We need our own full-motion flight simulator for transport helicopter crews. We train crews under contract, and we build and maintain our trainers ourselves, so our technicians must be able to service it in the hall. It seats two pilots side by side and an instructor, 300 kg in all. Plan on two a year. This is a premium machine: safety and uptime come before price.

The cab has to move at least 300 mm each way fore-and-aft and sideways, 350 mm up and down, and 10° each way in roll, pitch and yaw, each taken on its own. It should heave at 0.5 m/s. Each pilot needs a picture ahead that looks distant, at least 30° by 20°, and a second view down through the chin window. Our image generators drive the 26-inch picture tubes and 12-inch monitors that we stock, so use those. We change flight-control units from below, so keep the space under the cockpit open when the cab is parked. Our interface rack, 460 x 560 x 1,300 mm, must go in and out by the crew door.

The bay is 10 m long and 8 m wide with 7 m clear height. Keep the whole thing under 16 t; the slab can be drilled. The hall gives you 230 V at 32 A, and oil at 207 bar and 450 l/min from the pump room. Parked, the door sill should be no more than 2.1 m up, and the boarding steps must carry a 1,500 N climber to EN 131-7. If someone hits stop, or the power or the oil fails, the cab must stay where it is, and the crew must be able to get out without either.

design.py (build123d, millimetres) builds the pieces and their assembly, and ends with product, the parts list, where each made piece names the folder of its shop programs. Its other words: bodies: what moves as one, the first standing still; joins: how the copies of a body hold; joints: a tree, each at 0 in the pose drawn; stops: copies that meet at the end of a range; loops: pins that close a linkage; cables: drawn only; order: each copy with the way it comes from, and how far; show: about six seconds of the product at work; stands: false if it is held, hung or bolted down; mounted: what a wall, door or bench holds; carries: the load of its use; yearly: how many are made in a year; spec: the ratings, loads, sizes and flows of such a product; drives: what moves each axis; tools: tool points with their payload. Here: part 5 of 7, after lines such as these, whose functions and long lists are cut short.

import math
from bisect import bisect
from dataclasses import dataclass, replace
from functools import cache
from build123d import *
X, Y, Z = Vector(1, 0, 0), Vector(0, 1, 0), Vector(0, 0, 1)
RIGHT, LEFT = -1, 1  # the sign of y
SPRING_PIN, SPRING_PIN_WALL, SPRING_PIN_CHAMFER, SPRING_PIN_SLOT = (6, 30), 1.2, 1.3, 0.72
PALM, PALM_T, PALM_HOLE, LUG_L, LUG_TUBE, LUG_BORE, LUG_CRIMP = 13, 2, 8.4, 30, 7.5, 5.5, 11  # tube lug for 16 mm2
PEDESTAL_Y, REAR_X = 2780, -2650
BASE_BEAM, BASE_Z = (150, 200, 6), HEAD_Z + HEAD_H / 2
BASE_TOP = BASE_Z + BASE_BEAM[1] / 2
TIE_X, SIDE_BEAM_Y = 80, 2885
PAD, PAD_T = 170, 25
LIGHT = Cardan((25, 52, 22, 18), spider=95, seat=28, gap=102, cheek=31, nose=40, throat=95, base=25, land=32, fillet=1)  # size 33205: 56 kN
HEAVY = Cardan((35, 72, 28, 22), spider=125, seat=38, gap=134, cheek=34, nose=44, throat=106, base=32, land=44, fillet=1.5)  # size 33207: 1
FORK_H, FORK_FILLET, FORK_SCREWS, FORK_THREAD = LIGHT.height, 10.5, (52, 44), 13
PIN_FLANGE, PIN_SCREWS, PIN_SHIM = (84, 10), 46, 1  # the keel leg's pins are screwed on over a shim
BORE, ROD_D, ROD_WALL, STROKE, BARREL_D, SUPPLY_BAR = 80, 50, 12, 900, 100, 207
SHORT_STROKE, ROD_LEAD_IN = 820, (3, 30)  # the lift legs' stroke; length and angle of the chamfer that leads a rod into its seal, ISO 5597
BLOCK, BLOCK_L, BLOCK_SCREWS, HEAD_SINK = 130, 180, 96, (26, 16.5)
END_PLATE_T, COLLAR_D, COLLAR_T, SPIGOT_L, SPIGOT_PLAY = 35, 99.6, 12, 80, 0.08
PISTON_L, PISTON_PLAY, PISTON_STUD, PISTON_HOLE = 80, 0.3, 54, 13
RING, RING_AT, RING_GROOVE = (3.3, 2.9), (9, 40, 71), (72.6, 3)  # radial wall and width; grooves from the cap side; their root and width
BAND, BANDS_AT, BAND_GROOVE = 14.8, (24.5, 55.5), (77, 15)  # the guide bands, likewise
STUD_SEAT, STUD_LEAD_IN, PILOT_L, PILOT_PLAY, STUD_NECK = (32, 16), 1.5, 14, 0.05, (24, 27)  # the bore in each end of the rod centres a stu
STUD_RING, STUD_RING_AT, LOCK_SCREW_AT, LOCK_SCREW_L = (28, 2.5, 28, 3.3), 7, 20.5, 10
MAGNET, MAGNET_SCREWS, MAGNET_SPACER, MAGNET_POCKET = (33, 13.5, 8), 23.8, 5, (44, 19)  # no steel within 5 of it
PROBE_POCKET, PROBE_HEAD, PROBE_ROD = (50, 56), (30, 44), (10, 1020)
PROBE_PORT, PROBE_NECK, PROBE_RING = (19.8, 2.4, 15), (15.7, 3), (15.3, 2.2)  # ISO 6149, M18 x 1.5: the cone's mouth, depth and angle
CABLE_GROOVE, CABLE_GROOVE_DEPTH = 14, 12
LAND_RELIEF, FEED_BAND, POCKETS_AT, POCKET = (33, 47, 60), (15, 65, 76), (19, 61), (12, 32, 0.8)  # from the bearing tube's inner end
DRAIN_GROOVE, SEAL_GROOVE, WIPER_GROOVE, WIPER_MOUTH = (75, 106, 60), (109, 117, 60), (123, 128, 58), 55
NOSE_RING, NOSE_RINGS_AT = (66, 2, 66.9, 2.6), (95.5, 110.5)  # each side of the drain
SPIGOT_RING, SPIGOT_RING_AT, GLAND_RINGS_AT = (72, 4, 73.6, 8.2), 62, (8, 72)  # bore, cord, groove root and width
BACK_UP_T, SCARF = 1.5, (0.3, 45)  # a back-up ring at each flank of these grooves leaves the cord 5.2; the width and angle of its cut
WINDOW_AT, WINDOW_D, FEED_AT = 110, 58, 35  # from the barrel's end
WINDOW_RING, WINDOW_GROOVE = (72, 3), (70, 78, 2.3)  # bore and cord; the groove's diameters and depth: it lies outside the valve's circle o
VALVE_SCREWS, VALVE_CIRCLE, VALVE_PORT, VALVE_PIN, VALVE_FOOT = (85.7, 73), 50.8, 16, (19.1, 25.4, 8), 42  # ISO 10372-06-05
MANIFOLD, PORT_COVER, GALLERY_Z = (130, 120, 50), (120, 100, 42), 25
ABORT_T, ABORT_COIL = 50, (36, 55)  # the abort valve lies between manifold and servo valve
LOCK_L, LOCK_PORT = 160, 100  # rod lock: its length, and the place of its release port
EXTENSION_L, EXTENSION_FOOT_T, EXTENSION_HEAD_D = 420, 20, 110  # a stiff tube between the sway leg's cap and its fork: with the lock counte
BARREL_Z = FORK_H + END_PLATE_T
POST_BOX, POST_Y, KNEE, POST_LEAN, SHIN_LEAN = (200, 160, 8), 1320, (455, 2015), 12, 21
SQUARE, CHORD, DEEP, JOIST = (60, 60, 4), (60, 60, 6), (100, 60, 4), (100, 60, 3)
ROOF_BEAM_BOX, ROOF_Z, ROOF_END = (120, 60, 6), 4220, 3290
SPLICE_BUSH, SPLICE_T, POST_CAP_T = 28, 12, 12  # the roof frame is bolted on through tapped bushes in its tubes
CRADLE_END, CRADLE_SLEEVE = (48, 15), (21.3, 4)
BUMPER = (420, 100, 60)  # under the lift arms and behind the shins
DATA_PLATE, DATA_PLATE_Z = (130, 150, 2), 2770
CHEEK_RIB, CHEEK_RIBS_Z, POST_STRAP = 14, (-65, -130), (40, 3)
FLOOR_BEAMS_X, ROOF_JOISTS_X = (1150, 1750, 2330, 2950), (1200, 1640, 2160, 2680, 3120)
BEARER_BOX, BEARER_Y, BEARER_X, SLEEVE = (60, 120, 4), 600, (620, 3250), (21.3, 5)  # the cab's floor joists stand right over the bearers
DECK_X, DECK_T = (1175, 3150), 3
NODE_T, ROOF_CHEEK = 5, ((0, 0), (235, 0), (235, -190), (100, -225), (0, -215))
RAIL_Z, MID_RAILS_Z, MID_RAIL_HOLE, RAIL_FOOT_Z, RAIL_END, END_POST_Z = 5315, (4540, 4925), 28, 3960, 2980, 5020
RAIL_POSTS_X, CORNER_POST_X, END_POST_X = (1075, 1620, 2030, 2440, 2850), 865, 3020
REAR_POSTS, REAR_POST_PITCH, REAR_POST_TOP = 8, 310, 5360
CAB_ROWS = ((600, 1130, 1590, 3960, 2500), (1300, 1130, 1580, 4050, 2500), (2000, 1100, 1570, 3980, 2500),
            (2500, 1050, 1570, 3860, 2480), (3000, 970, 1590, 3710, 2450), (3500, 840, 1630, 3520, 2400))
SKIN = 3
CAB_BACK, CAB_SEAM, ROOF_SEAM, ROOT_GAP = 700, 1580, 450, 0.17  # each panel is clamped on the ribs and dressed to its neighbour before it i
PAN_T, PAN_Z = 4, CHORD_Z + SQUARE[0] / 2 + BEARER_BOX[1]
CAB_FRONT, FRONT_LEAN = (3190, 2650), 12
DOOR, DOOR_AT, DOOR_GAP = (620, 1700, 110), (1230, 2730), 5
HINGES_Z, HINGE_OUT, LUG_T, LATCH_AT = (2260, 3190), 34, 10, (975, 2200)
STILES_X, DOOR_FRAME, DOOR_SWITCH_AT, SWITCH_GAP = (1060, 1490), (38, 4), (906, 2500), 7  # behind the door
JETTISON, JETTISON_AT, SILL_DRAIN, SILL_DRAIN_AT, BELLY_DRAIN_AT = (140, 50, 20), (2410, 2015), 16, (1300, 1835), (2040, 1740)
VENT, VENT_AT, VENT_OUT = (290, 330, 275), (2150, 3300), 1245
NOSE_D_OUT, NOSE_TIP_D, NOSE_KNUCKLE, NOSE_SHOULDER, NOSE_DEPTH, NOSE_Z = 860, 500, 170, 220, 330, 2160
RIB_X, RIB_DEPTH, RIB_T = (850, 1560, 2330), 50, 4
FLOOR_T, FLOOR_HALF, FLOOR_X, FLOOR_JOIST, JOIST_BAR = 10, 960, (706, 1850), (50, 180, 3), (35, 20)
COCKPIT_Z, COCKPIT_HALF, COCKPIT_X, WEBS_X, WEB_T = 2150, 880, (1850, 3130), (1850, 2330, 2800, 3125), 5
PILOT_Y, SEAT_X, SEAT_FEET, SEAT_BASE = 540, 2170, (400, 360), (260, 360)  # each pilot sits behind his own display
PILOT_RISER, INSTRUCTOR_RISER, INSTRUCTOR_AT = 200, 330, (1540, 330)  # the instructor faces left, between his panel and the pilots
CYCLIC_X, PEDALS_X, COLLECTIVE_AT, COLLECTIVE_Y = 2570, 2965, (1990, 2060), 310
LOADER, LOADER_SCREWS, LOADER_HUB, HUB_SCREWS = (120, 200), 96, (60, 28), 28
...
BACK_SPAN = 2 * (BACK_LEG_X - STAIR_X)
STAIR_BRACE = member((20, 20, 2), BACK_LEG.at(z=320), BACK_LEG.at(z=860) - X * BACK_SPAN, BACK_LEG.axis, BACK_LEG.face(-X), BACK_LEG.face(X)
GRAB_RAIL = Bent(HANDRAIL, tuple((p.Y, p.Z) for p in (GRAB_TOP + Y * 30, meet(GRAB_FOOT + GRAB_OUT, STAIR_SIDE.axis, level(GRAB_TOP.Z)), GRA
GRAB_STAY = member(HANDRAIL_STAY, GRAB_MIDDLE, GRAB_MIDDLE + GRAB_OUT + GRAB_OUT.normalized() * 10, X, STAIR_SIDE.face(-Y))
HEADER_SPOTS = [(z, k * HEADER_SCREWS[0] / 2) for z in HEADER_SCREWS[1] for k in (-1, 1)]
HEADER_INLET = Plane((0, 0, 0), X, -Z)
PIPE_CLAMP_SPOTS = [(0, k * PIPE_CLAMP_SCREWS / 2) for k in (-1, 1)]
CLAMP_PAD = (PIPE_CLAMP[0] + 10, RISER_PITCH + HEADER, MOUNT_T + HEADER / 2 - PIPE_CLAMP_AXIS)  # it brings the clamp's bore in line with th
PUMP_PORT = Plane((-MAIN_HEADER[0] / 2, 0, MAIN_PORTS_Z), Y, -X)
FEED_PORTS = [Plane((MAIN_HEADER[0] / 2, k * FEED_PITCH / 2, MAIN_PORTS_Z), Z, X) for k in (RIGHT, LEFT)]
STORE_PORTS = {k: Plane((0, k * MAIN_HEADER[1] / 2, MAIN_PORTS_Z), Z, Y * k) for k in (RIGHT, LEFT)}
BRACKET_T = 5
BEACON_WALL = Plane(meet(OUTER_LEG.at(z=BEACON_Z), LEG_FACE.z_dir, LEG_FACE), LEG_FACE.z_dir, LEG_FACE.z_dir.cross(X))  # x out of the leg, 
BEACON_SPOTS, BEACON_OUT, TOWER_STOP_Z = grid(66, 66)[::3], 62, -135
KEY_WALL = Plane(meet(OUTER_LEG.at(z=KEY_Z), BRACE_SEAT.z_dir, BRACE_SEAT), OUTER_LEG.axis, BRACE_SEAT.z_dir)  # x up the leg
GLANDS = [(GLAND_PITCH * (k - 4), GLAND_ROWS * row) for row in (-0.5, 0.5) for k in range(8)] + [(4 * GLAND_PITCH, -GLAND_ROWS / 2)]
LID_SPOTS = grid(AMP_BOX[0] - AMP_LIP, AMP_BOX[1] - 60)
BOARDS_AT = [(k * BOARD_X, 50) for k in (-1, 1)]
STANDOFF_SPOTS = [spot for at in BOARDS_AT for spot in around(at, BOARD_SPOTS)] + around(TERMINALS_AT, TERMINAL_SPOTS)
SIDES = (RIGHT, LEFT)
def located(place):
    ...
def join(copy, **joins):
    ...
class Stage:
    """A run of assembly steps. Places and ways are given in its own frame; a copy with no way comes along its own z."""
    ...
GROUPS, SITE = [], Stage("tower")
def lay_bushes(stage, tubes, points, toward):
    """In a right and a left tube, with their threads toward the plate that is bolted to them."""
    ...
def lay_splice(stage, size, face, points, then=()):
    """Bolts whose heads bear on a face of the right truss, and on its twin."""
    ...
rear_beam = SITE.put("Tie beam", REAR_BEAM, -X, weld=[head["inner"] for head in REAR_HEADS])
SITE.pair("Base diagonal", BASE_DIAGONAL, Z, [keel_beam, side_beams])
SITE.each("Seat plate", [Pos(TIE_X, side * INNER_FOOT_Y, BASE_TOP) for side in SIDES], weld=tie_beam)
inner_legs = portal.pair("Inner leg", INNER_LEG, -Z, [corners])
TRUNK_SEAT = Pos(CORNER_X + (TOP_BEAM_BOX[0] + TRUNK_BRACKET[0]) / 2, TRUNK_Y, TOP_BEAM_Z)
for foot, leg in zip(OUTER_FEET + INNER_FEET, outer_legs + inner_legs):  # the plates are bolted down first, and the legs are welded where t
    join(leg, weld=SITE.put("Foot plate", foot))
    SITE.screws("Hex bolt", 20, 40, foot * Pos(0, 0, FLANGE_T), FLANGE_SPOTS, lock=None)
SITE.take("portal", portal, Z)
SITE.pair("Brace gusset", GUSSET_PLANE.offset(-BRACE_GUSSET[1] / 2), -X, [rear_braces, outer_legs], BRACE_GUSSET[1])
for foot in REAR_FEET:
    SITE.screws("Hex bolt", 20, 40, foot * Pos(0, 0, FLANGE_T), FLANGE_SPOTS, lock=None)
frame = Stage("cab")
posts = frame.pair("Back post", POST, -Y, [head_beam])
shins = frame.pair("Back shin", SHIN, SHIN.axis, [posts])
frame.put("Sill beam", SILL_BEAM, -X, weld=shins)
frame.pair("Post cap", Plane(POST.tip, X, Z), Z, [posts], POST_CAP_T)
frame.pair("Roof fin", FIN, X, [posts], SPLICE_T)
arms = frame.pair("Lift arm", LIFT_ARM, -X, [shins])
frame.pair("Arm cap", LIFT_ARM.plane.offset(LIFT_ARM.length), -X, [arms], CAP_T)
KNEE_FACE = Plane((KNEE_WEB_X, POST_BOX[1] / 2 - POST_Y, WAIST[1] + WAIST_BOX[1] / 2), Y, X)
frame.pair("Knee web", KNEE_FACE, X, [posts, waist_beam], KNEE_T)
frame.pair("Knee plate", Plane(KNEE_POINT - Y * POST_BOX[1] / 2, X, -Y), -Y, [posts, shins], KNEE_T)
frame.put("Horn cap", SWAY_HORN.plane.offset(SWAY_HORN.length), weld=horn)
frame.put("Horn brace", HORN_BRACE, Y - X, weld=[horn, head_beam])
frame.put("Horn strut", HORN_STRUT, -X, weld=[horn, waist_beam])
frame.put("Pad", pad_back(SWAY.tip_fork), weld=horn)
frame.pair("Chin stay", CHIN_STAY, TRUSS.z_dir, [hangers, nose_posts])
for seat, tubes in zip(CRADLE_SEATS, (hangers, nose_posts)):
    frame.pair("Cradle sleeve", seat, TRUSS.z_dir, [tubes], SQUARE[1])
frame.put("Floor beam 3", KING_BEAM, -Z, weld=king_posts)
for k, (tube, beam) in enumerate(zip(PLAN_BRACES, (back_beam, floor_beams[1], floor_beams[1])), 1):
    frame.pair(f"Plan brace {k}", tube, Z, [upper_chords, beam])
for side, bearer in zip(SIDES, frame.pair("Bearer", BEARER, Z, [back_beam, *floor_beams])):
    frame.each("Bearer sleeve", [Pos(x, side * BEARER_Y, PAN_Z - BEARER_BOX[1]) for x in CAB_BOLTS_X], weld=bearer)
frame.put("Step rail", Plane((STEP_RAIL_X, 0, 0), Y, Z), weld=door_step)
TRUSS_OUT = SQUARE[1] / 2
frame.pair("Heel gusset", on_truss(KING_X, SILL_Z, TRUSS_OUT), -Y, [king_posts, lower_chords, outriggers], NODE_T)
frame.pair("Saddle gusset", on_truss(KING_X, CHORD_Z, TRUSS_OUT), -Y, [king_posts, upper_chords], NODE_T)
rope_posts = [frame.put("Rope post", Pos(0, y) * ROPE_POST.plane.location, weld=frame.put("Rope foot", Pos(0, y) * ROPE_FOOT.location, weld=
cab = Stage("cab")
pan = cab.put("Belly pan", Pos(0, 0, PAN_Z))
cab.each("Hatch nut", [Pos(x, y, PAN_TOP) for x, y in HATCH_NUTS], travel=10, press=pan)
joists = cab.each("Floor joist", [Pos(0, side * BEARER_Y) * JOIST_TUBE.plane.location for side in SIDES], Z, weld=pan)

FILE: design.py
for side, joist in zip(SIDES, joists):
    cab.put("Joist bar", Pos(0, side * BEARER_Y, FLOOR_JOIST[2] + (JOIST_BAR[1] - FLOOR_JOIST[1]) / 2) * JOIST_TUBE.plane.location, -X, JOIST_TUBE.length + 50, weld=joist)
webs = cab.each("Deck web", [Plane((x, 0, (FLOOR_UNDER + COCKPIT_UNDER) / 2), Y, X) for x in WEBS_X], Z, weld=joists)
cab.put("Cabin floor", Pos(0, 0, FLOOR_UNDER), weld=[*joists, webs[0]])


def cheek_places(width, thickness):
    """The two side plates of a box about y = 0, drawn in (x, z)."""
    return Plane.XZ.offset(width / 2 - thickness), Plane.XZ.offset(-width / 2)


def lay_cheeks(stage, piece, width, thickness, weld, shift=Pos(), way=None):
    return [stage.put(piece, shift * place.location, Y * side if way is None else way, weld=weld) for side, place in zip(SIDES, cheek_places(width, thickness))]


deck = Stage("cab")
cockpit = deck.put("Cockpit deck", Pos(0, 0, COCKPIT_UNDER))
COLLECTIVES = [Plane((COLLECTIVE_AT[0], y + COLLECTIVE_Y - LOADER_HUB[1] - LEVER_T / 2, COLLECTIVE_AT[1]), X, Y) for y in PILOTS]
deck.each("Loader bracket", COLLECTIVES, -Z, weld=cockpit)
consoles = deck.each("Console side", cheek_places(CONSOLE_W, CONSOLE_T), Z, weld=cockpit)
stays = deck.each("Panel stay", cheek_places(2 * PANEL_STAY_Y, CONSOLE_T), Z, weld=cockpit)
deck.put("Console top", CONSOLE_FACE, weld=consoles)
deck.put("Instrument panel", PANEL_FACE, weld=consoles + stays)
cab.take("cockpit", deck, Z, 400)
join(cockpit, weld=webs)

rear_ribs, front_ribs, cockpit_ribs = (cab.pair(piece, station(x), -Y, [], RIB_T, 1300) for piece, x in zip(("Rear rib", "Front rib", "Cockpit rib"), RIB_X))
for right, left in (rear_ribs, front_ribs, cockpit_ribs):
    join(right, weld=left)
cab.put("Ceiling plate", Pos(0, 0, CEILING_Z), weld=[*rear_ribs, *front_ribs])
rear_skins = [cab.put("Latch side skin", Pos(), -Y, 800, weld=[pan, rear_ribs[0]])]
hinge_skin = cab.put("Hinge side skin", Pos(), -Y, 800, weld=[pan, rear_skins[0], front_ribs[0]])
front_skins = [cab.put("Right front skin", Pos(), -Y, 800, weld=[pan, hinge_skin, cockpit_ribs[0]])]
door_stop = cab.put("Door stop", on_skin(DOOR_AT[0] - DOOR[0] / 2, CAB_ROWS[0][4] + 100).offset(-SKIN - DOOR_STOP[2] - 0.05), Y, 700, weld=rear_skins[0])
SWITCH_SEAT, MAGNET_SEAT_PLACE = (Plane(face.offset(-SKIN - 0.05).origin, face.y_dir, -face.z_dir) for face in (on_skin(DOOR_SWITCH_AT[0] + x, DOOR_SWITCH_AT[1]) for x in (0, SWITCH_PAD[1] + SWITCH_GAP)))
cab.put("Switch pad", SWITCH_SEAT, Y, 700, weld=rear_skins[0])
cab_lugs = [cab.put("Cab lug", hinge.offset(LUG_T * (k - 1) / 2), -hinge.y_dir, weld=hinge_skin) for hinge, k in zip(HINGES, LUG_SIDES)]
rear_skins.append(cab.put("Left rear skin", Pos(), Y, 800, weld=[pan, rear_ribs[1], front_ribs[1]]))
front_skins.append(cab.put("Left front skin", Pos(), Y, 800, weld=[pan, rear_skins[1], cockpit_ribs[1]]))
roof_skin = cab.put("Roof skin", Pos(), weld=[*rear_skins, hinge_skin, *front_skins])
rear_walls = cab.pair("Rear wall", station(CAB_BACK - SKIN), -X, [pan, rear_skins, roof_skin], SKIN)
join(rear_walls[0], weld=rear_walls[1])

nose = Stage("cab", FRONT)
front_frame = nose.put("Front frame", Pos())
nose.put("Nose cone", Pos(0, (NOSE_Z - CAB_FRONT[1]) / FRONT.y_dir.Z, SKIN + NOSE_DEPTH) * Rot(180, 0, 0), Z, weld=front_frame)
cab.take("nose", nose, X)
join(front_frame, weld=[pan, roof_skin, *front_skins])
HOOD_BACK = Plane(FRONT.offset(SKIN).origin + Y * CHIN_Y, FRONT.x_dir, FRONT.z_dir)
for side, back in zip(SIDES, (turned_over(HOOD_BACK, HOOD_T), HOOD_BACK)):
    hood_back = cab.put("Hood back", back, FRONT.z_dir, weld=front_frame)
    hood_shell = cab.put("Hood shell", Pos(0, side * CHIN_Y), X)
    lay_cheeks(cab, "Hood cheek", CHIN_W, HOOD_T, [hood_back, hood_shell], Pos(0, side * CHIN_Y), X)

VENT_PLACE = Plane((VENT_AT[0], VENT[2] - VENT_OUT, VENT_AT[1]), -Y, Z).location
vent = Stage("cab", VENT_PLACE)
vent_shell = vent.put("Vent shell", Pos())
vent_cheeks = lay_cheeks(vent, "Vent cheek", VENT[0], VENT_T, vent_shell, Pos(VENT[2] / 2, 0))
VENT_BACK = Plane((0, 0, 0), Y, -X)
vent.put("Vent baffle", VENT_BACK, weld=[vent_shell, *vent_cheeks])
vent.put("Vent grille", Plane((VENT[2], VENT_MOUTH[1], VENT_MOUTH[0]), Y, X), weld=vent_shell)
cab.take("vent", vent, -Y, 400)
join(front_skins[0], weld=[vent_shell, *vent_cheeks])


# ---------------------------------------------------------------- its equipment comes in, and is changed, by the doorway and the belly hatches
def by_door(x, *first):
    """The way out for what is centred on x: its first moves, then in line with the doorway, and through it."""
    return [*first, X * (DOOR_AT[0] - x - sum(move.X for move in first)), -Y * 2 * CAB_SIDE]


def by_hatch(y, *first):
    return [*first, -Y * (y + sum(move.Y for move in first)), -Z * 700]


def lay_earth(stage, place, way, then=()):
    """A lug under a screw of its own, on metal that is masked from the paint."""
    stage.put("Earth lug", place, way, 20)
    stage.screws("Cap screw", 8, 12, place * Pos(0, 0, PALM_T), [(0, 0)], then=then)
    return place


FAN_SEAT = VENT_PLACE * VENT_BACK.offset(4).location
cab.put("Fan", FAN_SEAT, by_door(VENT_AT[0], Y * 50))
cab.screws("Cap screw", 4, 45, FAN_SEAT * Pos(0, 0, FAN[1]), grid(FAN_SCREWS, FAN_SCREWS), then=by_door(VENT_AT[0]))
PANEL_TOP, CONSOLE_TOP = PANEL_FACE.offset(CONSOLE_T).location, CONSOLE_FACE.offset(CONSOLE_T).location
cab.each("Instrument cluster", [PANEL_TOP * Pos(*at) for at in CLUSTERS_AT], by_door(PANEL_TOP.position.X, PANEL_FACE.z_dir * 110))
cab.screws("Cap screw", 4, 10, PANEL_TOP * Pos(0, 0, 5), [spot for at in CLUSTERS_AT for spot in around(at, CLUSTER_SPOTS)], then=by_door(PANEL_TOP.position.X, -X * 100))
for piece, at, spots, flange, length in (("Control head", CONTROL_AT, CONTROL_SPOTS, 5, 10), ("Stop station", CAB_STOP_AT, STOP_SPOTS, 6, 12)):
    place = CONSOLE_TOP * Pos(*at)
    cab.put(piece, place, by_door(place.position.X, CONSOLE_FACE.z_dir * 110))
    cab.screws("Cap screw", 4, length, place * Pos(0, 0, flange), spots, then=by_door(place.position.X, CONSOLE_FACE.z_dir * 110), lock="nylon patch")
CONTROLS, GRIP_LEADS = [], []


def lay_loader(name, face, turn, limits, drop, screws_out):
    """A control loader behind a plate, and the place on its hub for what it moves."""
    unit = [cab.copy("Loader case", face), cab.copy("Loader output", face.location * turn, name)]
    cab.step(unit, by_hatch((face.origin - face.z_dir * LOADER[1] / 2).Y, -face.z_dir * 40, drop), 0)
    cab.screws("Cap screw", 8, 25, face.offset(FLOOR_T), LOADER_SPOTS, then=screws_out)
    CONTROLS.append((name, "cab", face.origin, face.z_dir, limits, unit))
    return face.location * turn * Pos(0, 0, LOADER_HUB[1])


def lay_pin(place, body, through_both):
    cab.put("Spring pin", place * Pos(0, 0, SPRING_PIN[1] / 2), by_door(place.position.X, Plane(place).z_dir * 40), body=body, press=through_both)


for who, y, collective in zip(("pilot", "co-pilot"), PILOTS, COLLECTIVES):
    body, under_deck = f"{who} collective", by_hatch(collective.origin.Y, -Z * 155)
    hub = lay_loader(body, collective, Rot(0, 0, -LEVER_RISE), (-12, 12), -Z * 145, under_deck)
    lever = cab.put("Collective lever", hub, by_door((hub * Pos(LEVER_L / 2 - 15, 0)).position.X, X * 80, Z * 300), body=body)
    cab.screws("Cap screw", 6, 20, hub * Pos(0, 0, LEVER_T), HUB_SPOTS, body, under_deck)
    tip = hub * Plane((LEVER_L, 0, LEVER_T / 2), Y, X).location
    grip = cab.put("Collective grip", tip, by_door(tip.position.X, Plane(tip).z_dir * 170), body=body)
    lay_pin(hub * Pos(LEVER_L - GRIP_L / 2, 0, LEVER_T / 2), body, [lever, grip])
    GRIP_LEADS.append((body, [(hub * Pos(x, 0, -3)).position for x in (LOADER_HUB[0] / 2, LEVER_L - GRIP_L)]))

    body, over_deck = f"{who} pedals", by_door(PEDALS_X, Z * 100)
    hub = lay_loader(body, Plane((PEDALS_X, y, COCKPIT_UNDER), X, Z), Rot(0, 0, 0), (-20, 20), -Z * 20, over_deck)
    pedals = Stage(body, hub)
    bar = pedals.put("Rudder bar", Pos())
    pedals.each("Pedal", [Pos(-35, side * 140, LEVER_T) for side in SIDES], weld=bar)
    cab.take(body, pedals, by_door(PEDALS_X, Z * 40))
    cab.screws("Cap screw", 6, 20, hub * Pos(0, 0, LEVER_T), HUB_SPOTS, body, over_deck)

    body, pivot = f"{who} cyclic roll", Pos(CYCLIC_X, y, COCKPIT_UNDER - GIMBAL_DROP)
    unit = [cab.copy(f"Gimbal {part}", pivot, owner) for part, owner in (("case", "cab"), ("ring", f"{who} cyclic pitch"), ("socket", body))]
    cab.step(unit, by_hatch(y, -Z * 60), 0)
    cab.screws("Cap screw", 8, 25, Pos(CYCLIC_X, y, COCKPIT_Z), GIMBAL_SPOTS, then=by_door(CYCLIC_X))
    foot = pivot * Pos(0, 0, STICK_FOOT)
    stick = cab.put("Cyclic stick", foot, by_door(CYCLIC_X, Z * 80), body=body)
    grip = cab.put("Cyclic grip", foot * Pos(STICK.path[-1][0], 0, STICK.path[-1][1]), by_door(CYCLIC_X, Z * 60), body=body)
    for (x, z), held in zip(STICK_PINS, (unit[2], grip)):
        lay_pin(foot * Plane((x, 0, z), X, Y).location, body, [stick, held])
    GRIP_LEADS.append((body, [foot.position + Vector(x + 6 * (x < 50), 0, z) for x, z in STICK.path]))
    CONTROLS += [(f"{who} cyclic pitch", "cab", pivot.position, Y, (-12, 12), unit[:2]), (body, f"{who} cyclic pitch", pivot.position, X, (-12, 12), unit[1:])]


def lay_seat(piece, floor, *first):
    cab.put(piece, floor, by_door((floor.origin - floor.x_dir * 30).X, *first))
    for side in SIDES:
        cab.screws("Cap screw", 8, 20, floor.offset(10), [spot for spot in SEAT_SPOTS if spot[1] * side > 0], then=by_door(floor.origin.X, floor.y_dir * side * 60, Z * 1320))


for y in PILOTS:
    lay_seat("Seat", Plane((SEAT_X, y, COCKPIT_Z), X, Z), Z * 30)
for piece, x, spots in (("Cabin lamp", LAMP_X, LAMP_SPOTS), ("Smoke detector", DETECTOR_X, DETECTOR_SPOTS)):
    ceiling = Plane((x, 0, CEILING_Z), X, -Z)
    cab.put(piece, ceiling, by_door(x, -Z * 600))
    cab.screws("Cap screw", 4, 10, ceiling.offset(5), spots, then=by_door(x, -Z * 600), lock="nylon patch")
cab.put("Escape ladder", Pos(*LADDER_AT, FLOOR_Z), by_door(LADDER_AT[0], Z * 200))
cab.screws("Cap screw", 8, 20, Pos(*LADDER_AT, FLOOR_Z + 10), LADDER_SPOTS, then=by_door(LADDER_AT[0], Z * 400))
cab.put("Rack", Pos(*RACK_AT, FLOOR_Z), by_door(RACK_AT[0], Z * 100))
cab.screws("Cap screw", 8, 20, Pos(*RACK_AT, FLOOR_Z + 10), RACK_SPOTS, then=by_door(RACK_AT[0], Z * RACK[2]))
CAB_EARTH = lay_earth(cab, Pos(*EARTH_AT, FLOOR_Z) * Rot(0, 0, 180), [Z * 200, -Y * 2 * CAB_SIDE], [Z * 200, -Y * 2 * CAB_SIDE])
cab.put("Trunk clamp", Pos(*TRUNK_AT, FLOOR_Z), by_door(TRUNK_AT[0], Z * 200))
cab.screws("Cap screw", 8, 16, Pos(*TRUNK_AT, FLOOR_Z + TRUNK_CLAMP[1]), CLAMP_SPOTS, then=by_door(TRUNK_AT[0], Z * 200))
lay_seat("Instructor seat", Plane((*INSTRUCTOR_AT, FLOOR_Z), Y, Z), Z * 100, -Y * 300)
DOOR_SWITCH = SWITCH_SEAT.offset(SWITCH_PAD[2])
cab.put("Interlock", DOOR_SWITCH, by_door(DOOR_SWITCH_AT[0], Y * 20))
cab.screws("Cap screw", 4, 25, DOOR_SWITCH.offset(16), SWITCH_SPOTS, then=by_door(DOOR_SWITCH_AT[0]))
cab.put("Latch striker", LATCH.location * Pos(STRIKER_AT, 0, -SKIN - CAM_GAP), by_door(LATCH_AT[0] + STRIKER_AT, Y * 30), glue=rear_skins[0])

door = Stage("door")
leaf = door.put("Door", Pos())
stiles = [door.put(piece, station(x), Y, weld=leaf) for piece, x in zip(("Latch stile", "Hinge stile"), STILES_X)]
door.each("Door rail", [Pos((sum(STILES_X) + DOOR_FRAME[1]) / 2, on_skin(STILES_X[1], z).origin.Y + DOOR_FRAME[0] / 2 + 2, z) for z in HINGES_Z], Y, weld=stiles)
door.put("Switch pad", MAGNET_SEAT_PLACE, weld=leaf)
door_lugs = [door.put("Door lug", hinge.offset(-k * (LUG_T / 2 + play) - LUG_T / 2), -Y, weld=leaf) for hinge, k, play in zip(HINGES, LUG_SIDES, LUG_PLAY)]
door.put("Interlock magnet", MAGNET_SEAT_PLACE.offset(SWITCH_PAD[2]))
door.screws("Cap screw", 4, 25, MAGNET_SEAT_PLACE.offset(SWITCH_PAD[2] + 16), SWITCH_SPOTS)
door.put("Peephole", PORT, glue=leaf)
door.put("Door seal", Pos(), -Y, glue=leaf)
latch = [door.copy("Latch body", LATCH.offset(0.05)), door.copy("Latch handle", LATCH, "latch")]
door.step(latch, LATCH.z_dir, 60)
door.put("Latch nut", LATCH.offset(-SKIN - LATCH_NUT_T - 0.15), -LATCH.z_dir, 30)
cab.take("door", door, -HINGES[0].y_dir)
cab.steps[-1]["turn"] = {"at": HINGES[0].origin, "axis": DOOR_AXIS, "angle": 90}  # it is hung open
for hinge, lug in zip(HINGES, cab_lugs):
    cab.put("Hinge pin", hinge.offset(-LUG_T - 2), travel=30, press=lug)
BY_TRUNK, CAM_BACK = [Vector(TRUNK_AT[0] - LATCH_AT[0] + 38, TRUNK_AT[1] - LATCH.origin.Y - 50), -Z * 900], LATCH.offset(-LATCH_DEPTH - CAM_T - 0.1)
cab.put("Latch cam", LATCH, [-LATCH.z_dir * 30, *BY_TRUNK], body="latch")
cab.put("Inside lever", CAM_BACK, [-LATCH.z_dir * 20, *BY_TRUNK], body="latch")
cab.screws("Cap screw", 6, 16, CAM_BACK.offset(-LEVER_HUB).location * Rot(180, 0, 0), [(0, 0)], "latch", BY_TRUNK)

for x in HATCHES_X:
    cab.put("Hatch cover", Pos(x, 0, PAN_Z - HATCH_T), -Z, 50)
    cab.screws("Cap screw", 6, 12, Plane((x, 0, PAN_Z - HATCH_T), X, -Z), HATCH_SPOTS)
for name, at in (("Trunk", TRUNK_AT), ("Duct", DUCT_AT), ("Nose", NOSE_WAY[:2])):
    cab.put(f"{name} grommet", facing((*at, PAN_Z), -Z), travel=20, press=pan)
for side, wall in zip(SIDES, rear_walls):
    cab.put("Wall grommet", facing((CAB_BACK - SKIN, side * WALL_WAY[0], WALL_WAY[1]), -X), travel=20, press=wall)
cab.put("Roof grommet", ROOF_INLET, travel=20, glue=roof_skin)  # the skin is curved here, so it is bedded in sealant
for hand, side, skin in zip(("Right", "Left"), SIDES, front_skins):
    blank = cab.put(f"{hand} window blank", Pos(), Y * side, glue=skin)
    for bar in ("window bar", "upper window bar"):
        cab.put(f"{hand} {bar}", Pos(), Y * side, glue=blank)
cab.put("Jettison handle", on_skin(*JETTISON_AT).offset(0.05), travel=30, glue=front_skins[0])
cab.put("Drain plug", SILL, travel=20, glue=hinge_skin)
cab.put("Drain plug", BELLY_DRAIN, travel=20, glue=front_skins[0])
# Panes, lenses and splitters lie in 2 mm of elastic sealant, which is drawn without thickness
cab.each("Windscreen", [FRONT.location * Pos(x, y, SKIN) for x, y, *_ in WINDSCREENS], glue=front_frame)
frame.take("cab", cab, X, 3500)
frame.screws("Hex bolt", 10, 150, Plane((0, 0, PAN_Z - BEARER_BOX[1]), X, -Z), PAN_BOLTS)

# ---------------------------------------------------------------- roof frame, struts and railing
roof = Stage("cab")
roof_joists = [roof.put("Roof joist 1", ROOF_JOISTS[0])]
roof_beams = roof.pair("Roof beam", ROOF_BEAM, -Y, roof_joists)
roof_joists += [roof.put(f"Roof joist {k}", tube, Z, weld=roof_beams) for k, tube in enumerate(ROOF_JOISTS[1:], 2)]
struts = roof.pair("Front strut", STRUT, -Z, [roof_beams])
roof_stays = roof.pair("Roof stay", ROOF_STAY, -Y, [struts])
roof.pair("Roof brace", ROOF_BRACE, TRUSS.z_dir, [roof_stays, struts])
roof.pair("Knee brace", KNEE_BRACE, TRUSS.z_dir, [roof_beams, struts])
roof.pair("Head gusset", on_truss(*xz(STRUT.tip), TRUSS_OUT), -Y, [roof_beams, struts, roof_stays], NODE_T)
roof.pair("Strut gusset", STRUT_FOOT, -Y, [struts], SPLICE_T)
lay_bushes(roof, roof_beams, BEAM_BUSHES, -1)
lay_bushes(roof, roof_stays, STAY_BUSHES, -1)
roof_cheeks = roof.pair("Roof cheek", on_truss(ROOF_END - ROOF_CHEEK[1][0], ROOF_Z, TRUSS_OUT), -Y, [roof_beams], NODE_T)
for z in CHEEK_RIBS_Z:
    roof.pair("Cheek rib", on_truss(ROOF_END - ROOF_CHEEK[1][0] / 2, ROOF_Z + z, TRUSS_OUT + NODE_T), -Y, [roof_cheeks], NODE_T)
roof_deck = roof.put("Roof deck", Pos(0, 0, ROOF_Z), weld=[*roof_beams, *roof_joists])
for x, joist in zip(SHELF_BOLTS_X, roof_joists[-2:]):
    roof.each("Display boss", [Pos(x, side * CASE_Y + k * SHELF_BOLTS_Y, ROOF_Z - DISPLAY_BOSS[1]) for side in SIDES for k in (-1, 1)], -Z, 150, weld=[roof_deck, joist])
CORNER_FOOT = Plane(CORNER_POST.plane.origin, X, Z)

def lay_railing(side, beam):
    """The posts are threaded on the loose lower knee rail one by one, the upper one is slid through them, and all are welded in a jig; then the railing goes on the roof beam as a whole."""
    def here(plane):
        return plane if side == RIGHT else twin(plane)

    railing, along = Stage("cab"), here(TRUSS).x_dir
    knee = railing.put("Knee rail", here(KNEE_BAR.plane))
    tall = [railing.put("Rail post", here(Plane(truss(x, RAIL_FOOT_Z, RAIL_OUT), SIDE_POST.plane.x_dir, Z)), along, END_POST_X + 100 - x, weld=knee) for x in RAIL_POSTS_X]
    end = railing.put("End post", here(END_POST.plane), along, 100, weld=knee)
    corner = railing.put("Corner post", here(CORNER_POST.plane), -along, 100, weld=knee)
    upper_knee = railing.put("Knee rail", here(UPPER_KNEE_BAR.plane), along, 2300, weld=[*tall, end, corner])
    railing.put("Corner foot", here(CORNER_FOOT.offset(-NODE_T)), -Z, weld=corner)
    top = railing.put("Top rail", here(RAIL_BAR.plane), Z, weld=[*tall, corner])
    roof.take(f"{'right' if side == RIGHT else 'left'} railing", railing, here(TRUSS).z_dir)
    join(beam, weld=[*tall, end])
    for x, post in zip(RAIL_POSTS_X, tall):
        roof.put("Post strap", here(on_truss(x, ROOF_BEAM_Z, TRUSS_OUT)), travel=60, weld=[beam, post])
    return knee, upper_knee, top, end, *tall


knee_rails, upper_knee_rails, top_rails, end_posts, *rail_posts = zip(*map(lay_railing, SIDES, roof_beams))

# ---------------------------------------------------------------- displays and cooler, fitted to the roof frame before it is lifted on
HOOD_EDGE = (Vector(*LOWER_SIDE[1]) - Vector(*LOWER_SIDE[0])).normalized()
RIB_AT = (Vector(*LOWER_SIDE[0]) + Vector(*LOWER_SIDE[1])) / 2 + Z.cross(HOOD_EDGE) * 16
SEAM_ENDS = [Vector(*end) for end in CASE_SEAM]
for number, place in enumerate(CASE_PLACES, 1):
    case = Stage("cab", place)
    seam = case.put("Case frame", Pos(0, 0, -SEAM))
    uppers = [case.put("Case upper back", Pos(), Z, weld=seam)]
    right_side = case.put("Case upper side", cheek_places(CASE_W, CASE_T)[0], -Y, weld=[seam, *uppers])
    uppers.append(case.put("Case top", Pos(), Y, 600, weld=right_side))
    uppers += case.each("Case cleat", [Plane((CASE_D - CASE_T - CLEAT[1], 0, z), Y, X) for z in CLEATS_Z], weld=right_side)
    left_side = case.put("Case upper side", cheek_places(CASE_W, CASE_T)[1], Y, weld=[seam, *uppers])
    case.put("Case shelf", SHELF, -X, weld=[right_side, left_side])
    lower = case.put("Case lower front", Pos(), -Z, weld=seam)
    lower_sides = lay_cheeks(case, "Case lower side", CASE_W, CASE_T, [seam, lower])
    for side, cheek, upper, face in zip(SIDES, lower_sides, (right_side, left_side), (Plane.XZ.offset(CASE_W / 2), Plane.XZ.offset(-CASE_W / 2 - CASE_T))):
        case.put("Hood rib", face.location * Plane(RIB_AT, HOOD_EDGE, Z).location, Y * side, weld=cheek)
        case.put("Case strap", face.location * Pos(CASE_D / 2, CASE_H - CASE_STRAP / 2), Y * side, weld=upper)
        case.put("Hood rib", face.location * Plane((SEAM_ENDS[0] + SEAM_ENDS[1]) / 2, SEAM_ENDS[1] - SEAM_ENDS[0], Z).location, Y * side, weld=cheek)
        for k, sheet in ((-1, cheek), (1, upper)):
            case.put("Case trim", face.location * Pos(CASE_D - CASE_TRIM[1] / 2, k * (CASE_H - CASE_STRAP + SEAM) / 2) * Rot(0, 0, 90), Y * side, weld=sheet)
    case.put("Picture tube", Pos(TUBE_X, 0, SEAM), [Z * 45, X * 800])
    case.screws("Cap screw", 6, 12, Pos(TUBE_X, 0, SEAM + TUBE_FLANGE[2]), TUBE_SPOTS, then=[Z * 450, X * 800])
    case.put("Case cover", Plane((CASE_D - CASE_T, 0, 0), Y, X), travel=50)
    case.screws("Cap screw", 6, 10, Plane((CASE_D, 0, 0), Y, X), CASE_COVER_SPOTS)
    case.put("Spherical mirror", Pos(CASE_D - CASE_T, 0, MIRROR_Z), -X, 800)
    case.screws("Cap screw", 8, 16, Plane((CASE_D, 0, MIRROR_Z), Y, X), MIRROR_SPOTS)
    optic = Stage("cab", place)
    splitter = optic.put("Beam splitter", SPLITTER_PLANE)
    optic.each("Splitter cradle", cheek_places(INSIDE_W, CRADLE_T), -SPLITTER_PLANE.z_dir, glue=splitter)
    case.take(f"beam splitter {number}", optic, -X, 800)
    case.screws("Cap screw", 8, 16, Plane.XZ.offset(CASE_W / 2), CRADLE_SCREWS)
    case.screws("Cap screw", 8, 16, Plane((0, CASE_W / 2, 0), X, Y), [(x, -z) for x, z in CRADLE_SCREWS])
    roof.take(f"display {number}", case, heading(10), 800)
    roof.screws("Hex bolt", 10, 30, place * SHELF.offset(SHELF_T).location, SHELF_SPOTS)
    roof.put("Light boot", Pos(0, place.position.Y), -FRONT.z_dir, 100, glue=lower_sides)
    shelf = place * SHELF.location * Pos(UNIT_X, 0)
    deflection = roof.put("Deflection unit", shelf * Pos(0, 0, SHELF_T), travel=700)
    roof.screws("Hex bolt", 10, 25, shelf * Pos(0, 0, -DECK_T) * Rot(180, 0, 0), UNIT_SPOTS, then=[-Z * 150])
    roof.put("Bellows", place, Z, 700, glue=[deflection, uppers[0]])
roof.put("Cooler", Pos(*COOLER_AT, DECK_TOP), travel=1100)
roof.screws("Hex bolt", 10, 20, Plane((*COOLER_AT, ROOF_Z), X, -Z), COOLER_SPOTS)
frame.take("roof", roof, heading(60), 3500)  # each weldment is painted before it is fitted out, and travels by itself
for tube, points in ((ROOF_STAY, STAY_BUSHES), *((ROOF_BEAM, row) for row in sorted((BEAM_BUSHES[::2], BEAM_BUSHES[1::2]), key=lambda row: row[0].Z))):
    seat = Plane(meet((points[0] + points[1]) / 2, TRUSS.z_dir, FIN.offset(SPLICE_T)), tube.axis, TRUSS.z_dir)
    frame.each("Splice shim", [seat, twin(seat)], -Z if tube is ROOF_STAY else Z, 200)
lay_splice(frame, (16, 40), Plane(FIN.origin, FIN.x_dir, -FIN.z_dir), BEAM_BUSHES + STAY_BUSHES, [-Z * 200, -X * 1500])
lay_splice(frame, (16, 40), STRUT_FOOT.offset(SPLICE_T), CHORD_BUSHES + OUTRIGGER_BUSHES)
for foot in (CORNER_FOOT, twin(CORNER_FOOT)):
    frame.screws("Cap screw", 8, 16, foot, CORNER_SPOTS)

# ---------------------------------------------------------------- chin displays
chin = Stage("cab")
rear_cradle = chin.put("Rear cradle", REAR_CRADLE)
CHIN_PLACES, chin_backs, chin_fronts, bezels = [Pos(0, side * CHIN_Y) for side in SIDES], [], [], []
for place in CHIN_PLACES:
    box = Stage("cab", place)
    chin_backs.append(box.put("Chin back", CHIN_BACK))
    cheeks = lay_cheeks(box, "Chin cheek", CHIN_W, CHIN_T, chin_backs[-1])
    chin_fronts.append(box.put("Chin front", CHIN_FACE, -CHIN_FACE.z_dir, weld=cheeks))
    for side, cheek in zip(SIDES, cheeks):
        box.put("Chin cleat", CHIN_END.location * Pos(0, side * CHIN_CLEAT_Y), -CHIN_END.z_dir, weld=cheek)
    bezels.append(box.put("Chin bezel", CHIN_TOP, weld=cheeks))
    chin.take(f"chin box {len(bezels)}", box, X)
join(rear_cradle, weld=chin_backs)
front_cradle = chin.put("Front cradle", FRONT_CRADLE, X, weld=chin_fronts)
for seat, cradle in zip(CRADLE_SEATS, (rear_cradle, front_cradle)):
    chin.pair("Cradle end", seat.offset(-CRADLE_END[1]), -Y, [cradle], CRADLE_END[1])
for place, bezel in zip(CHIN_PLACES, bezels):
    chin.put("Chin lens", place * CHIN_TOP.offset(CHIN_T).location, glue=bezel)
frame.take("chin boxes", chin, -Z, 900)
for seat in CRADLE_SEATS:
    lay_splice(frame, (12, 75), seat.offset(SQUARE[1]), [seat.origin])
CHIN_INLETS = [place * CHIN_BACK.location * Pos(CHIN_INLET, 0) * Rot(180, 0, 0) for place in CHIN_PLACES]
for number, (place, inlet, back) in enumerate(zip(CHIN_PLACES, CHIN_INLETS, chin_backs), 1):
    frame.put("Chin grommet", inlet, travel=20, press=back)
    end = Stage("cab", place * CHIN_END.location)
    end.put("Chin end", Pos(0, 0, -CHIN_END_T))
    end.put("Chin monitor", Pos(*CHIN_MONITOR_AT))
    end.screws("Cap screw", 6, 12, Plane((*CHIN_MONITOR_AT, -CHIN_END_T), X, -Z), CHIN_SPOTS)
    frame.take(f"chin monitor {number}", end, -CHIN_END.z_dir, 350)
    frame.screws("Cap screw", 6, 10, end.frame * Plane((0, 0, -CHIN_END_T), X, -Z).location, CHIN_END_SPOTS)
for y, post in zip(ROPE_POSTS_Y, rope_posts):
    frame.put("Rope plug", Pos(ROPE_X, y, REAR_POST_TOP), travel=20, press=post)
OPEN_ENDS = [("Rail plug", facing(truss(x, RAIL_FOOT_Z, RAIL_OUT), -Z), pair) for x, pair in zip(RAIL_POSTS_X, rail_posts)]
for piece, tube, pair in (("Rail plug", END_POST, end_posts), ("Knee rail plug", KNEE_BAR, knee_rails), ("Knee rail plug", UPPER_KNEE_BAR, upper_knee_rails), ("Top rail plug", RAIL_BAR, top_rails)):
    OPEN_ENDS += [(piece, facing(tube.plane.origin, -tube.axis), pair), (piece, facing(tube.tip, tube.axis), pair)]
for piece, end, pair in OPEN_ENDS:
    for place, tube in zip((end, twin(end)), pair):
        frame.put(piece, place, travel=20, press=tube)
ARM_BUMPER, SHIN_BUMPER = (Plane(tube.face(way).location * Pos(tube.length - BUMPER[0] / 2, 0)) for tube, way in ((LIFT_ARM, -Z), (SHIN, -X)))
for seat, tubes in ((ARM_BUMPER, arms), (SHIN_BUMPER, shins)):
    for place, tube in zip((seat, twin(seat)), tubes):
        frame.put("Bumper", place, travel=50, glue=tube)
frame.put("Data plate", Plane(POST.at(z=DATA_PLATE_Z) - Y * POST_BOX[1] / 2, POST_UP, -Y), travel=20, glue=posts[0])
FRAME_EARTH = lay_earth(frame, Plane(KNEE_FACE.from_local_coords(KNEE_EARTH), Z, -X).location, -X)
SITE.take("moving frame", frame, X, 3000)


# ---------------------------------------------------------------- legs
def sized(piece, cardan):
    return f"Keel {piece.lower()}" if cardan is HEAVY else piece


def lay_spider(leg, end, centre, forks):
    """A spider with its four bearings. forks: the bodies that its level and its upright pins belong to."""
    spider, cardan = Stage(f"{leg.name} {end} spider", leg.frame(centre)), leg.cardan
    spider.put(sized("Spider", cardan), Pos())
    for face, body in zip(SPIDER_FACES, (forks[0], forks[0], forks[1], forks[1])):
        seat = face.offset(cardan.seat)
        spider.step([spider.copy(sized("Bearing cup", cardan), seat), spider.copy(sized("Bearing cone", cardan), seat, body)], face.z_dir, cardan.bearing[2] + 2)
    spider.put("Grease nipple", Plane((0, 0, cardan.spider / 2), X if end == "tower" else Y, Z), travel=10)
    return spider


def lay_pins(stage, fork, cardan, body):
    """Two pins, each screwed in until it preloads its bearing and locked by its nut, or screwed down on its shim."""
    for way in (fork.x_dir, -fork.x_dir):
        outward, way_out = Plane(fork.origin, fork.z_dir, way), [way * (cardan.half - 17), fork.z_dir * 250]
        for piece, seat in (("Pin shim", HEAVY.half), ("Keel pin", HEAVY.shoulder)) if cardan is HEAVY else (("Trunnion pin", LIGHT.shoulder), ("Trunnion nut", LIGHT.half)):
            stage.put(piece, outward.offset(seat), way_out, body=body)
        if cardan is HEAVY:
            stage.screws("Cap screw", 8, 25, outward.offset(HEAVY.half + PIN_SHIM + PIN_FLANGE[1]), PIN_SPOTS, body)


def lay_fork(stage, fork, cardan, body):
    stage.put(sized("Fork", cardan), fork, travel=500, body=body)
    stage.screws("Cap screw", 12, 50 if cardan is HEAVY else 45, fork.offset(-cardan.throat), grid(*FORK_SCREWS), body, [fork.z_dir * 500])


COVER_FACE = Plane((0, BLOCK / 2, COVER_Z), -X, Y)
GALLERY_Y = BLOCK / 2 + GALLERY_Z
VALVE_FACE = Plane((0, BLOCK / 2, -WINDOW_AT), -X, Y)  # y toward the rod's end; this and the ports below count from a leg's head
ABORT_SEAT, VALVE_SEAT = VALVE_FACE.offset(MANIFOLD[2]), VALVE_FACE.offset(MANIFOLD[2] + ABORT_T)
HOSE_PORTS = [facing((k * MANIFOLD[0] / 2, GALLERY_Y, -WINDOW_AT), X * k) for k in (-1, 1)]  # pressure, return
JUMPER_PORTS = [Plane((k * PORT_R, GALLERY_Y, MANIFOLD[1] / 2 - WINDOW_AT), -X, Z) for k in (-1, 1)]
BEARING_PORTS = [Plane((0, BLOCK / 2, z), -X, Y) for z in (-FEED_AT, DRAIN_Z - SPIGOT_L)]  # feed, drain
LOCK_PORTS = [facing(ABORT_SEAT.from_local_coords(LOCK_OUTLET[0].at), -X), facing((-BLOCK / 2, 0, END_PLATE_T + LOCK_PORT), -X)]  # on the abort valve, on the lock
CYLINDERS = {}


def lead_side(leg):
    """The side of the barrel that the valve's lead runs on."""
    return -1 if leg.base.Y > 0 else 1


def lay_spigot_seals(stage, spigot, middles, way, travel):
    """In each groove two back-up rings, and the O-ring between them."""
    flank = (SPIGOT_RING[3] - BACK_UP_T) / 2
    stage.each("Back-up ring", [Pos(0, 0, z + k * flank) for z in middles for k in (-1, 1)], way, travel)
    stage.each("Spigot ring", [Pos(0, 0, z) for z in middles], way, travel, press=spigot)


def lay_leg(leg):
    barrel_body, rod_body, axes, head = f"{leg.name} barrel", f"{leg.name} rod", leg.cylinder, leg.head
    lift, head_z = leg.stroke == SHORT_STROKE, head.position.Z
    rod_piece, rod_tube = ("Lift rod", LIFT_ROD) if lift else ("Long rod", LONG_ROD)
    cylinder = Stage(barrel_body, axes)
    barrel = cylinder.put("Lift barrel" if lift else "Barrel", Pos(0, 0, BARREL_Z))
    # The blocks go on at 200 C; the shrink fit parts window from bearing feed, and the two welds, 30 N/mm2 at stall, seal and carry. Then the ends are faced and the bore is honed
    cylinder.put("Port block", Pos(0, 0, BARREL_Z), -Z, 200, press=barrel, weld=barrel)
    cylinder.put("Port block", Plane((0, 0, head_z), -X, -Z), Z, 200, press=barrel, weld=barrel)

    ram, piston_z = Stage(rod_body, axes), BARREL_Z + SPIGOT_L + leg.out
    piston = ram.put("Piston", Pos(0, 0, piston_z))
    ram.each("Piston ring", [Pos(0, 0, piston_z + z) for z in RING_AT], -Z, 80)
    ram.each("Guide band", [Pos(0, 0, piston_z + z) for z in BANDS_AT], -Z, 70)
    pocket = Plane((0, 0, piston_z + MAGNET_POCKET[1]), X, -Z)
    ram.put("Magnet spacer", pocket, travel=25)
    ram.put("Probe magnet", pocket.offset(MAGNET_SPACER), travel=25)
    ram.screws("Cap screw", 4, 20, pocket.offset(MAGNET_SPACER + MAGNET[2]), MAGNET_SPOTS, lock="stainless, thread lock")
    ram.put("Stud ring", Pos(0, 0, piston_z + PISTON_L + STUD_RING_AT), Z, PISTON_STUD, press=piston)
    rod = ram.put(rod_piece, Pos(0, 0, piston_z + PISTON_L), Z, PISTON_STUD + 10)
    ram.put("Set screw M6x10, thread lock", facing((0, STUD_NECK[1] / 2 + LOCK_SCREW_L, piston_z + PISTON_L + LOCK_SCREW_AT), Y), travel=20)
    cylinder.take(f"{leg.name} ram", ram, Z, head_z - piston_z + 10)

    gland, gland_z = Stage(barrel_body, axes), head_z - SPIGOT_L
    bearing = gland.put("Bearing tube", Pos(0, 0, gland_z))
    lay_spigot_seals(gland, bearing, [gland_z + z for z in GLAND_RINGS_AT], -Z, 85)
    gland.each("Nose ring", [Pos(0, 0, gland_z + z) for z in NOSE_RINGS_AT], Z, 40, press=bearing)
    for way in (X, Y, -X, -Y):
        gland.each("Restrictor", [facing(Z * (gland_z + z) + way * (FEED_BAND[2] / 2 - 0.2), way) for z in POCKETS_AT], travel=10)
    gland.put("Set screw M8x10, thread lock", facing(Vector(RELIEF_MOUTH) + Z * (gland_z + 1), -Z), travel=20)
    gland.put("Rod seal", Plane((0, 0, gland_z + SEAL_GROOVE[1]), X, -Z), Z, 30, press=bearing)
    gland.put("Wiper", Pos(0, 0, gland_z + WIPER_GROOVE[0]), Z, 15)
    rod_tip = piston_z + PISTON_L + rod_tube.length
    cylinder.take(f"{leg.name} gland", gland, Z, rod_tip - gland_z + 10)
    cylinder.put("Head plate", Pos(0, 0, head_z), Z, rod_tip - head_z + 10)
    cylinder.put("Rod lock", Pos(0, 0, head_z + END_PLATE_T), Z, rod_tip - head_z)
    cylinder.screws("Cap screw", 16, 200, Pos(0, 0, head_z + END_PLATE_T + LOCK_L - HEAD_SINK[1]), grid(BLOCK_SCREWS, BLOCK_SCREWS))

    end = Stage(rod_body, axes.location * Pos(0, 0, rod_tip))
    flange = end.put("Rod flange", Pos())
    end.put("Stud ring", Pos(0, 0, -STUD_RING_AT), -Z, PISTON_STUD, press=flange)
    cylinder.take(f"{leg.name} rod end", end, Z, PISTON_STUD + 10)

    plug = Stage(barrel_body, axes)
    cap = plug.put("Cap plug", Pos(0, 0, BARREL_Z))
    lay_spigot_seals(plug, cap, [BARREL_Z + SPIGOT_RING_AT], Z, 30)
    plug.put("Probe ring", Pos(0, 0, BARREL_Z + PLUG_FLOOR + PROBE_PORT[1] / 2), -Z, PROBE_POCKET[1] + 10)
    plug.put("Length probe", Pos(0, 0, BARREL_Z + PLUG_FLOOR), -Z, PROBE_ROD[1] + 60)
    cylinder.take(f"{leg.name} plug", plug, -Z, PROBE_ROD[1] + 60)
    cap_plate = cylinder.put("Cap plate", Plane((0, 0, BARREL_Z), X, -Z), travel=30)
    cylinder.put("Lead bush", Pos(BLOCK / 2, 0, FORK_H + CABLE_GROOVE_DEPTH / 2), -Z, 20, glue=cap_plate)
    if leg.extension:
        extension = Stage(barrel_body, axes.location * Plane((0, 0, FORK_H), X, -Z).location)
        foot = extension.put("Extension foot", Pos())
        tube = extension.put("Extension tube", Pos(0, 0, EXTENSION_FOOT_T), weld=foot)
        extension.put("Extension head", Pos(0, 0, EXTENSION_L - PAD_T), weld=tube)
        cylinder.take("extension", extension, -Z, 30)
    length, head_seat = (80, -EXTENSION_FOOT_T) if leg.extension else (45, HEAD_SINK[1])
    cylinder.screws("Cap screw", 16, length, Plane((0, 0, FORK_H + head_seat), X, -Z), grid(BLOCK_SCREWS, BLOCK_SCREWS), then=[-Z * leg.extension] * bool(leg.extension))

    cylinder.each("Jumper fitting", [head * port.location for port in BEARING_PORTS], travel=15)
    cylinder.each("Window ring", [facing((0, BLOCK / 2 - WINDOW_GROOVE[2] / 2, z), Y) for z in (COVER_Z, head_z - WINDOW_AT)], travel=10)
    ports = Stage(barrel_body, axes)
    ports.put("Manifold", head * VALVE_FACE.location)
    fitting = ports.put("Pipe fitting", facing((0, GALLERY_Y, PIPE_TO + leg.stroke - STROKE), -Z), travel=20)
    pipe = ports.put("Lift feed pipe" if lift else "Feed pipe", Pos(0, GALLERY_Y, PIPE_FROM + PIPE_BACK), -Z, 20, crimp=fitting)
    ports.put("Pipe fitting", facing((0, GALLERY_Y, PIPE_FROM), Z), -Z, 20, crimp=pipe)
    ports.put("Port cover", COVER_FACE, -Z, 20)
    cylinder.take(f"{leg.name} ports", ports, Y, 50)
    # These eight screws are class 12.9, drawn to 45 kN each against the window's 25 kN
    cylinder.screws("Cap screw", 10, 60, COVER_FACE.offset(PORT_COVER[2]), grid(*VALVE_SCREWS))
    cylinder.put("Abort valve", head * ABORT_SEAT.location, travel=50)
    cylinder.put("Servo valve", head * VALVE_SEAT.location, travel=50)
    cylinder.screws("Cap screw", 10, 160, head * VALVE_SEAT.offset(VALVE_FOOT).location, grid(*VALVE_SCREWS))
    cylinder.put("Port plug", facing((0, BLOCK / 2, BARREL_Z + FEED_AT), Y), travel=20)
    for port in HOSE_PORTS:
        cylinder.put("Hose fitting", head * port.location, travel=20)
    for port in JUMPER_PORTS + LOCK_PORTS:
        cylinder.put("Jumper fitting", head * port.location, travel=15)
    for z in TIES_AT:
        tie = cylinder.copy("Lead tie", Pos(0, 0, z) * Rot(0, 0, -lead_side(leg) * TIE_ANGLE))
        cylinder.steps.append({"put": [tie], "in_place": "tied"})
        join(tie, tie=barrel)

    for end, centre, way, body, outer in (("tower", leg.base, -Z, barrel_body, "tower"), ("frame", leg.tip, Z, rod_body, "cab")):
        fork = Plane(axes.to_local_coords(centre), Y, way)
        lay_fork(cylinder, fork, leg.cardan, body)
        cylinder.take(f"{leg.name} {end} spider", lay_spider(leg, end, centre, (outer, body)), fork.z_dir, leg.cardan.spider + 5)
        lay_pins(cylinder, fork, leg.cardan, body)
    CYLINDERS[leg.name] = {"barrel": barrel, "rod": rod, "piston": piston, "cap": cap, "bearing": bearing}
    return cylinder


for leg in LEGS:
    lay_fork(SITE, leg.base_fork, leg.cardan, "tower")
    lay_fork(SITE, leg.tip_fork, leg.cardan, "cab")
for leg in LEGS:
    SITE.take(leg.name, lay_leg(leg), [leg.base_fork.y_dir * (leg.cardan.half + 70), *[X * 100] * (leg in (RIGHT_LIFT, LEFT_LIFT))])
    lay_pins(SITE, leg.base_fork, leg.cardan, "tower")
    lay_pins(SITE, leg.tip_fork, leg.cardan, "cab")

# ---------------------------------------------------------------- supply and electrics on the tower
ALONG_FACE = Plane((0, 0, 0), Y, X).location  # z along a tube's face, y out of it
HEADER_FACES = [facing((0, HEADER / 2, z), Y).location for z in HEADER_PORTS]
RISER_END = Plane((0, 0, -RISER_L), X, -Z).location
HEADERS = {}


def lay_flange(stage, piece, port, flange=FEED_FLANGE, screws=FEED_SCREWS, size=(10, 30)):
    name = stage.put(piece, port, travel=20)
    stage.screws("Cap screw", *size, located(port) * Pos(0, 0, flange[2]), grid(*screws))
    return name


for side, face, inner_leg in zip(SIDES, (INNER_LEG.face(-Y), twin(INNER_LEG.face(-Y))), inner_legs):
    SITE.put("Header pad", face.location * Pos(HEADER_AT, 0), travel=100, weld=inner_leg)
    SITE.each("Clamp pad", [face.location * Pos(HEADER_AT - below, 0) for below in PIPE_CLAMPS_AT], travel=100, weld=inner_leg)
    for line, k in (("pressure", -1), ("return", 1)):
        seat = face.location * Pos(HEADER_AT, k * RISER_PITCH / 2, MOUNT_T)
        HEADERS[side, line] = seat * Pos(0, 0, HEADER / 2) * ALONG_FACE * Rot(0, 0, -90 * k)
        riser, clamps = Stage("tower", HEADERS[side, line]), [seat * Pos(-below, 0, CLAMP_PAD[2] - MOUNT_T) for below in PIPE_CLAMPS_AT]
        riser.put("Header", Pos())
        fitting = lay_flange(riser, "Riser fitting", HEADER_INLET)
        pipe = riser.put("Riser pipe", Pos(0, 0, -RISER_L - COUPLING_DEPTH), -Z, 20, crimp=fitting)
        for clamp in clamps:
            riser.put("Pipe clamp", riser.frame.inverse() * clamp, -Z, RISER_L, clamp=pipe)
        riser.put("Riser union", RISER_END, travel=20, crimp=pipe)
        riser.each("Hose fitting", HEADER_FACES, travel=20)
        SITE.take(f"riser {len(HEADERS)}", riser, face.z_dir, 100)
        SITE.screws("Cap screw", 10, 100, seat * Pos(0, 0, HEADER), HEADER_SPOTS)
        for clamp in clamps:
            SITE.screws("Cap screw", 6, 70, clamp * Pos(0, 0, PIPE_CLAMP[2]), PIPE_CLAMP_SPOTS, lock="nylon patch")

for side, line in zip(SIDES, ("pressure", "return")):
    HEADERS[line] = Pos(REAR_X - TIE_X, side * SUPPLY_Y, BASE_TOP)
    store = HEADERS[line] * STORE_PORTS[side].location
    SITE.put(f"{line.capitalize()} header", HEADERS[line], weld=rear_beam)  # welded bare, and flushed before anything is screwed to it
    bands = SITE.each("Accumulator clamp", [store * Pos(0, 0, COUPLING_L + z) for z in ACCUMULATOR_CLAMPS_AT], Z, weld=rear_beam)
    lay_flange(SITE, "Main hose end", HEADERS[line] * PUMP_PORT.location, MAIN_FLANGE, MAIN_SCREWS, (20, 70))
    for port in FEED_PORTS:
        lay_flange(SITE, "Feed hose end", HEADERS[line] * port.location)
    fitting = lay_flange(SITE, "Riser fitting", store)
    flask = SITE.put("Accumulator", store * Pos(0, 0, COUPLING_L - COUPLING_DEPTH), travel=ACCUMULATOR[1], crimp=fitting)
    for band in bands:
        join(band, clamp=flask)

AMP = Plane((REAR_X - TIE_X - BASE_BEAM[0] / 2, AMP_BOX_Y, BASE_Z), -Y, -X).location  # y up, z out of the beam
GLAND_FACE = Plane((0, -AMP_BOX[1] / 2, AMP_BOX[2] / 2), X, -Y)
amplifier = Stage("tower", AMP)
tray = amplifier.put("Amplifier tray", Pos())
amplifier.each("Lid nut", [facing((x, y, AMP_BOX[2] - AMP_BOX_T), -Z) for x, y in LID_SPOTS], [-Z * 10, Y * AMP_BOX[1]], press=tray)
amplifier.put("Gland plate", GLAND_FACE, weld=tray)
amplifier.put("Amplifier top", GLAND_FACE.offset(-AMP_BOX[1] - AMP_BOX_T), Y, weld=tray)
amplifier.each("Standoff", [Pos(x, y) for x, y in STANDOFF_SPOTS], travel=15, press=tray)
SITE.take("amplifier box", amplifier, -X)
join(tray, weld=rear_beam)
SITE.each("Servo board", [AMP * Pos(*at, STANDOFF_H) for at in BOARDS_AT], travel=150)
SITE.put("Terminal block", AMP * Pos(*TERMINALS_AT, STANDOFF_H), travel=150)
SITE.screws("Cap screw", 3, 6, AMP * Pos(0, 0, STANDOFF_H + BOARD_T), STANDOFF_SPOTS, lock=None)
GLAND_PLACES = [AMP * GLAND_FACE.offset(AMP_BOX_T).location * Pos(x, y) for x, y in GLANDS]
SITE.each("Gland", GLAND_PLACES, travel=15)
SITE.each("Gland nut", [place * Pos(0, 0, -AMP_BOX_T) * Rot(180, 0, 0) for place in GLAND_PLACES], travel=10)
SITE.put("Amplifier lid", AMP * Pos(0, 0, AMP_BOX[2]))
SITE.screws("Cap screw", 4, 8, AMP * Pos(0, 0, AMP_BOX[2] + AMP_BOX_T), LID_SPOTS, lock=None)
SITE.put("Trunk clamp", TRUNK_SEAT)
SITE.screws("Cap screw", 8, 16, TRUNK_SEAT * Pos(0, 0, TRUNK_CLAMP[1]), CLAMP_SPOTS)
TOWER_EARTH = lay_earth(SITE, TRUNK_SEAT * Pos(*TRUNK_EARTH), Z)
BEACON_PLACE = BEACON_WALL.location * Pos(BEACON_OUT, 0)
TOWER_STOP = BEACON_WALL.location * Plane((BRACKET_T, 0, TOWER_STOP_Z), Y, X).location
SITE.put("Beacon", BEACON_PLACE, travel=30)
SITE.screws("Cap screw", 4, 12, BEACON_PLACE * Pos(0, 0, 6), BEACON_SPOTS, lock="nylon patch")
SITE.put("Stop station", TOWER_STOP)
SITE.screws("Cap screw", 4, 10, TOWER_STOP * Pos(0, 0, 6), STOP_SPOTS, lock="nylon patch")
KEY_PLACE = KEY_WALL.offset(KEY_PAD[1])
SITE.put("Parking key", KEY_PLACE, travel=100)
SITE.screws("Cap screw", 4, 12, KEY_PLACE.offset(6), STOP_SPOTS, lock="nylon patch")

# ---------------------------------------------------------------- stair
stair = Stage("stair")
treads = [stair.put("Top tread", TOP_STEP)]
STAIR_SIDES = [Pos(k * (STAIR_W + STRINGER[1]), 0) for k in (-1, 0)]
stringers = [stair.put("Stringer", shift * STAIR_SIDE.plane.location, X * side, weld=treads) for side, shift in zip(SIDES, STAIR_SIDES)]
stair.each("Tread", [Pos(tread_at(k) - tread_at(1)) * STEP.plane.location for k in range(1, STEPS)], -Y, weld=stringers)
TREAD_EDGE = TOP_STEP.face(Y).origin.Y
stair.put("Stair lip", Pos(STAIR_X + 70, TREAD_EDGE + 15, STAIR_H), weld=treads)
stair.put("Stair fork", Pos(FLOOR_BEAMS_X[0], TREAD_EDGE - 40, STAIR_H - TOP_TREAD[1] - DOCK_FORK[2]), Y, weld=treads)
stair_rails = stair.each("Stair rail", [shift * STAIR_RAIL.plane.location for shift in STAIR_SIDES], Y, 300)
STAIR_MAGNET = Plane((DOCK.origin.X, DOCK_TAB_Y, STAIR_RAIL_Z), X, -Y)
stair.put("Magnet pad", STAIR_MAGNET.offset(-DOCK_TAB[2]), -X, weld=stair_rails[0])
stair_bar = stair.put("Stair bar", STAIR_BAR, -Z, 90, weld=stair_rails)
back_legs = stair.each("Stair leg", [Pos(k * BACK_SPAN, 0) * BACK_LEG.plane.location for k in (-1, 0)], Y, weld=[stair_bar, *treads])
stair.put("Stair brace", STAIR_BRACE, BACK_LEG.face(Y).z_dir, weld=back_legs)
for side, stringer, rail in zip(SIDES, stringers, stair_rails):
    join(rail, weld=stringer)
    x = STAIR_X + side * (STAIR_W + 2 * STRINGER[1] + HANDRAIL[0]) / 2
    stay = stair.put("Handrail stay", Pos(x - side * (HANDRAIL[0] + HANDRAIL_STAY[0]) / 2 - STRINGER_X, 0) * GRAB_STAY.plane.location, weld=stringer)
    handrail = stair.put("Handrail", Plane((x, 0, 0), Y, Z), X * side, weld=[stringer, stay])
    for end, before in (GRAB_RAIL.path[:2], GRAB_RAIL.path[:-3:-1]):
        stair.put("Handrail plug", facing((x, *end), Vector(0, *end) - Vector(0, *before)), travel=20, press=handrail)
for shift, rail in zip(STAIR_SIDES, stair_rails):
    seat = shift * Pos(STRINGER_X, CASTOR_Y, CASTOR_H)
    stair.put("Castor pad", seat, Y, weld=rail)
    stair.put("Castor", seat * Rot(0, 0, -90), -Z, 50)
DOCK_MAGNET, DOCK_SWITCH = (face.location * Pos(DOCK_SWITCH_X, 0) * Rot(0, 0, 90) for face in (STAIR_MAGNET, DOCK))  # 8 apart when the stair is stowed
stair.put("Interlock magnet", DOCK_MAGNET, travel=50)
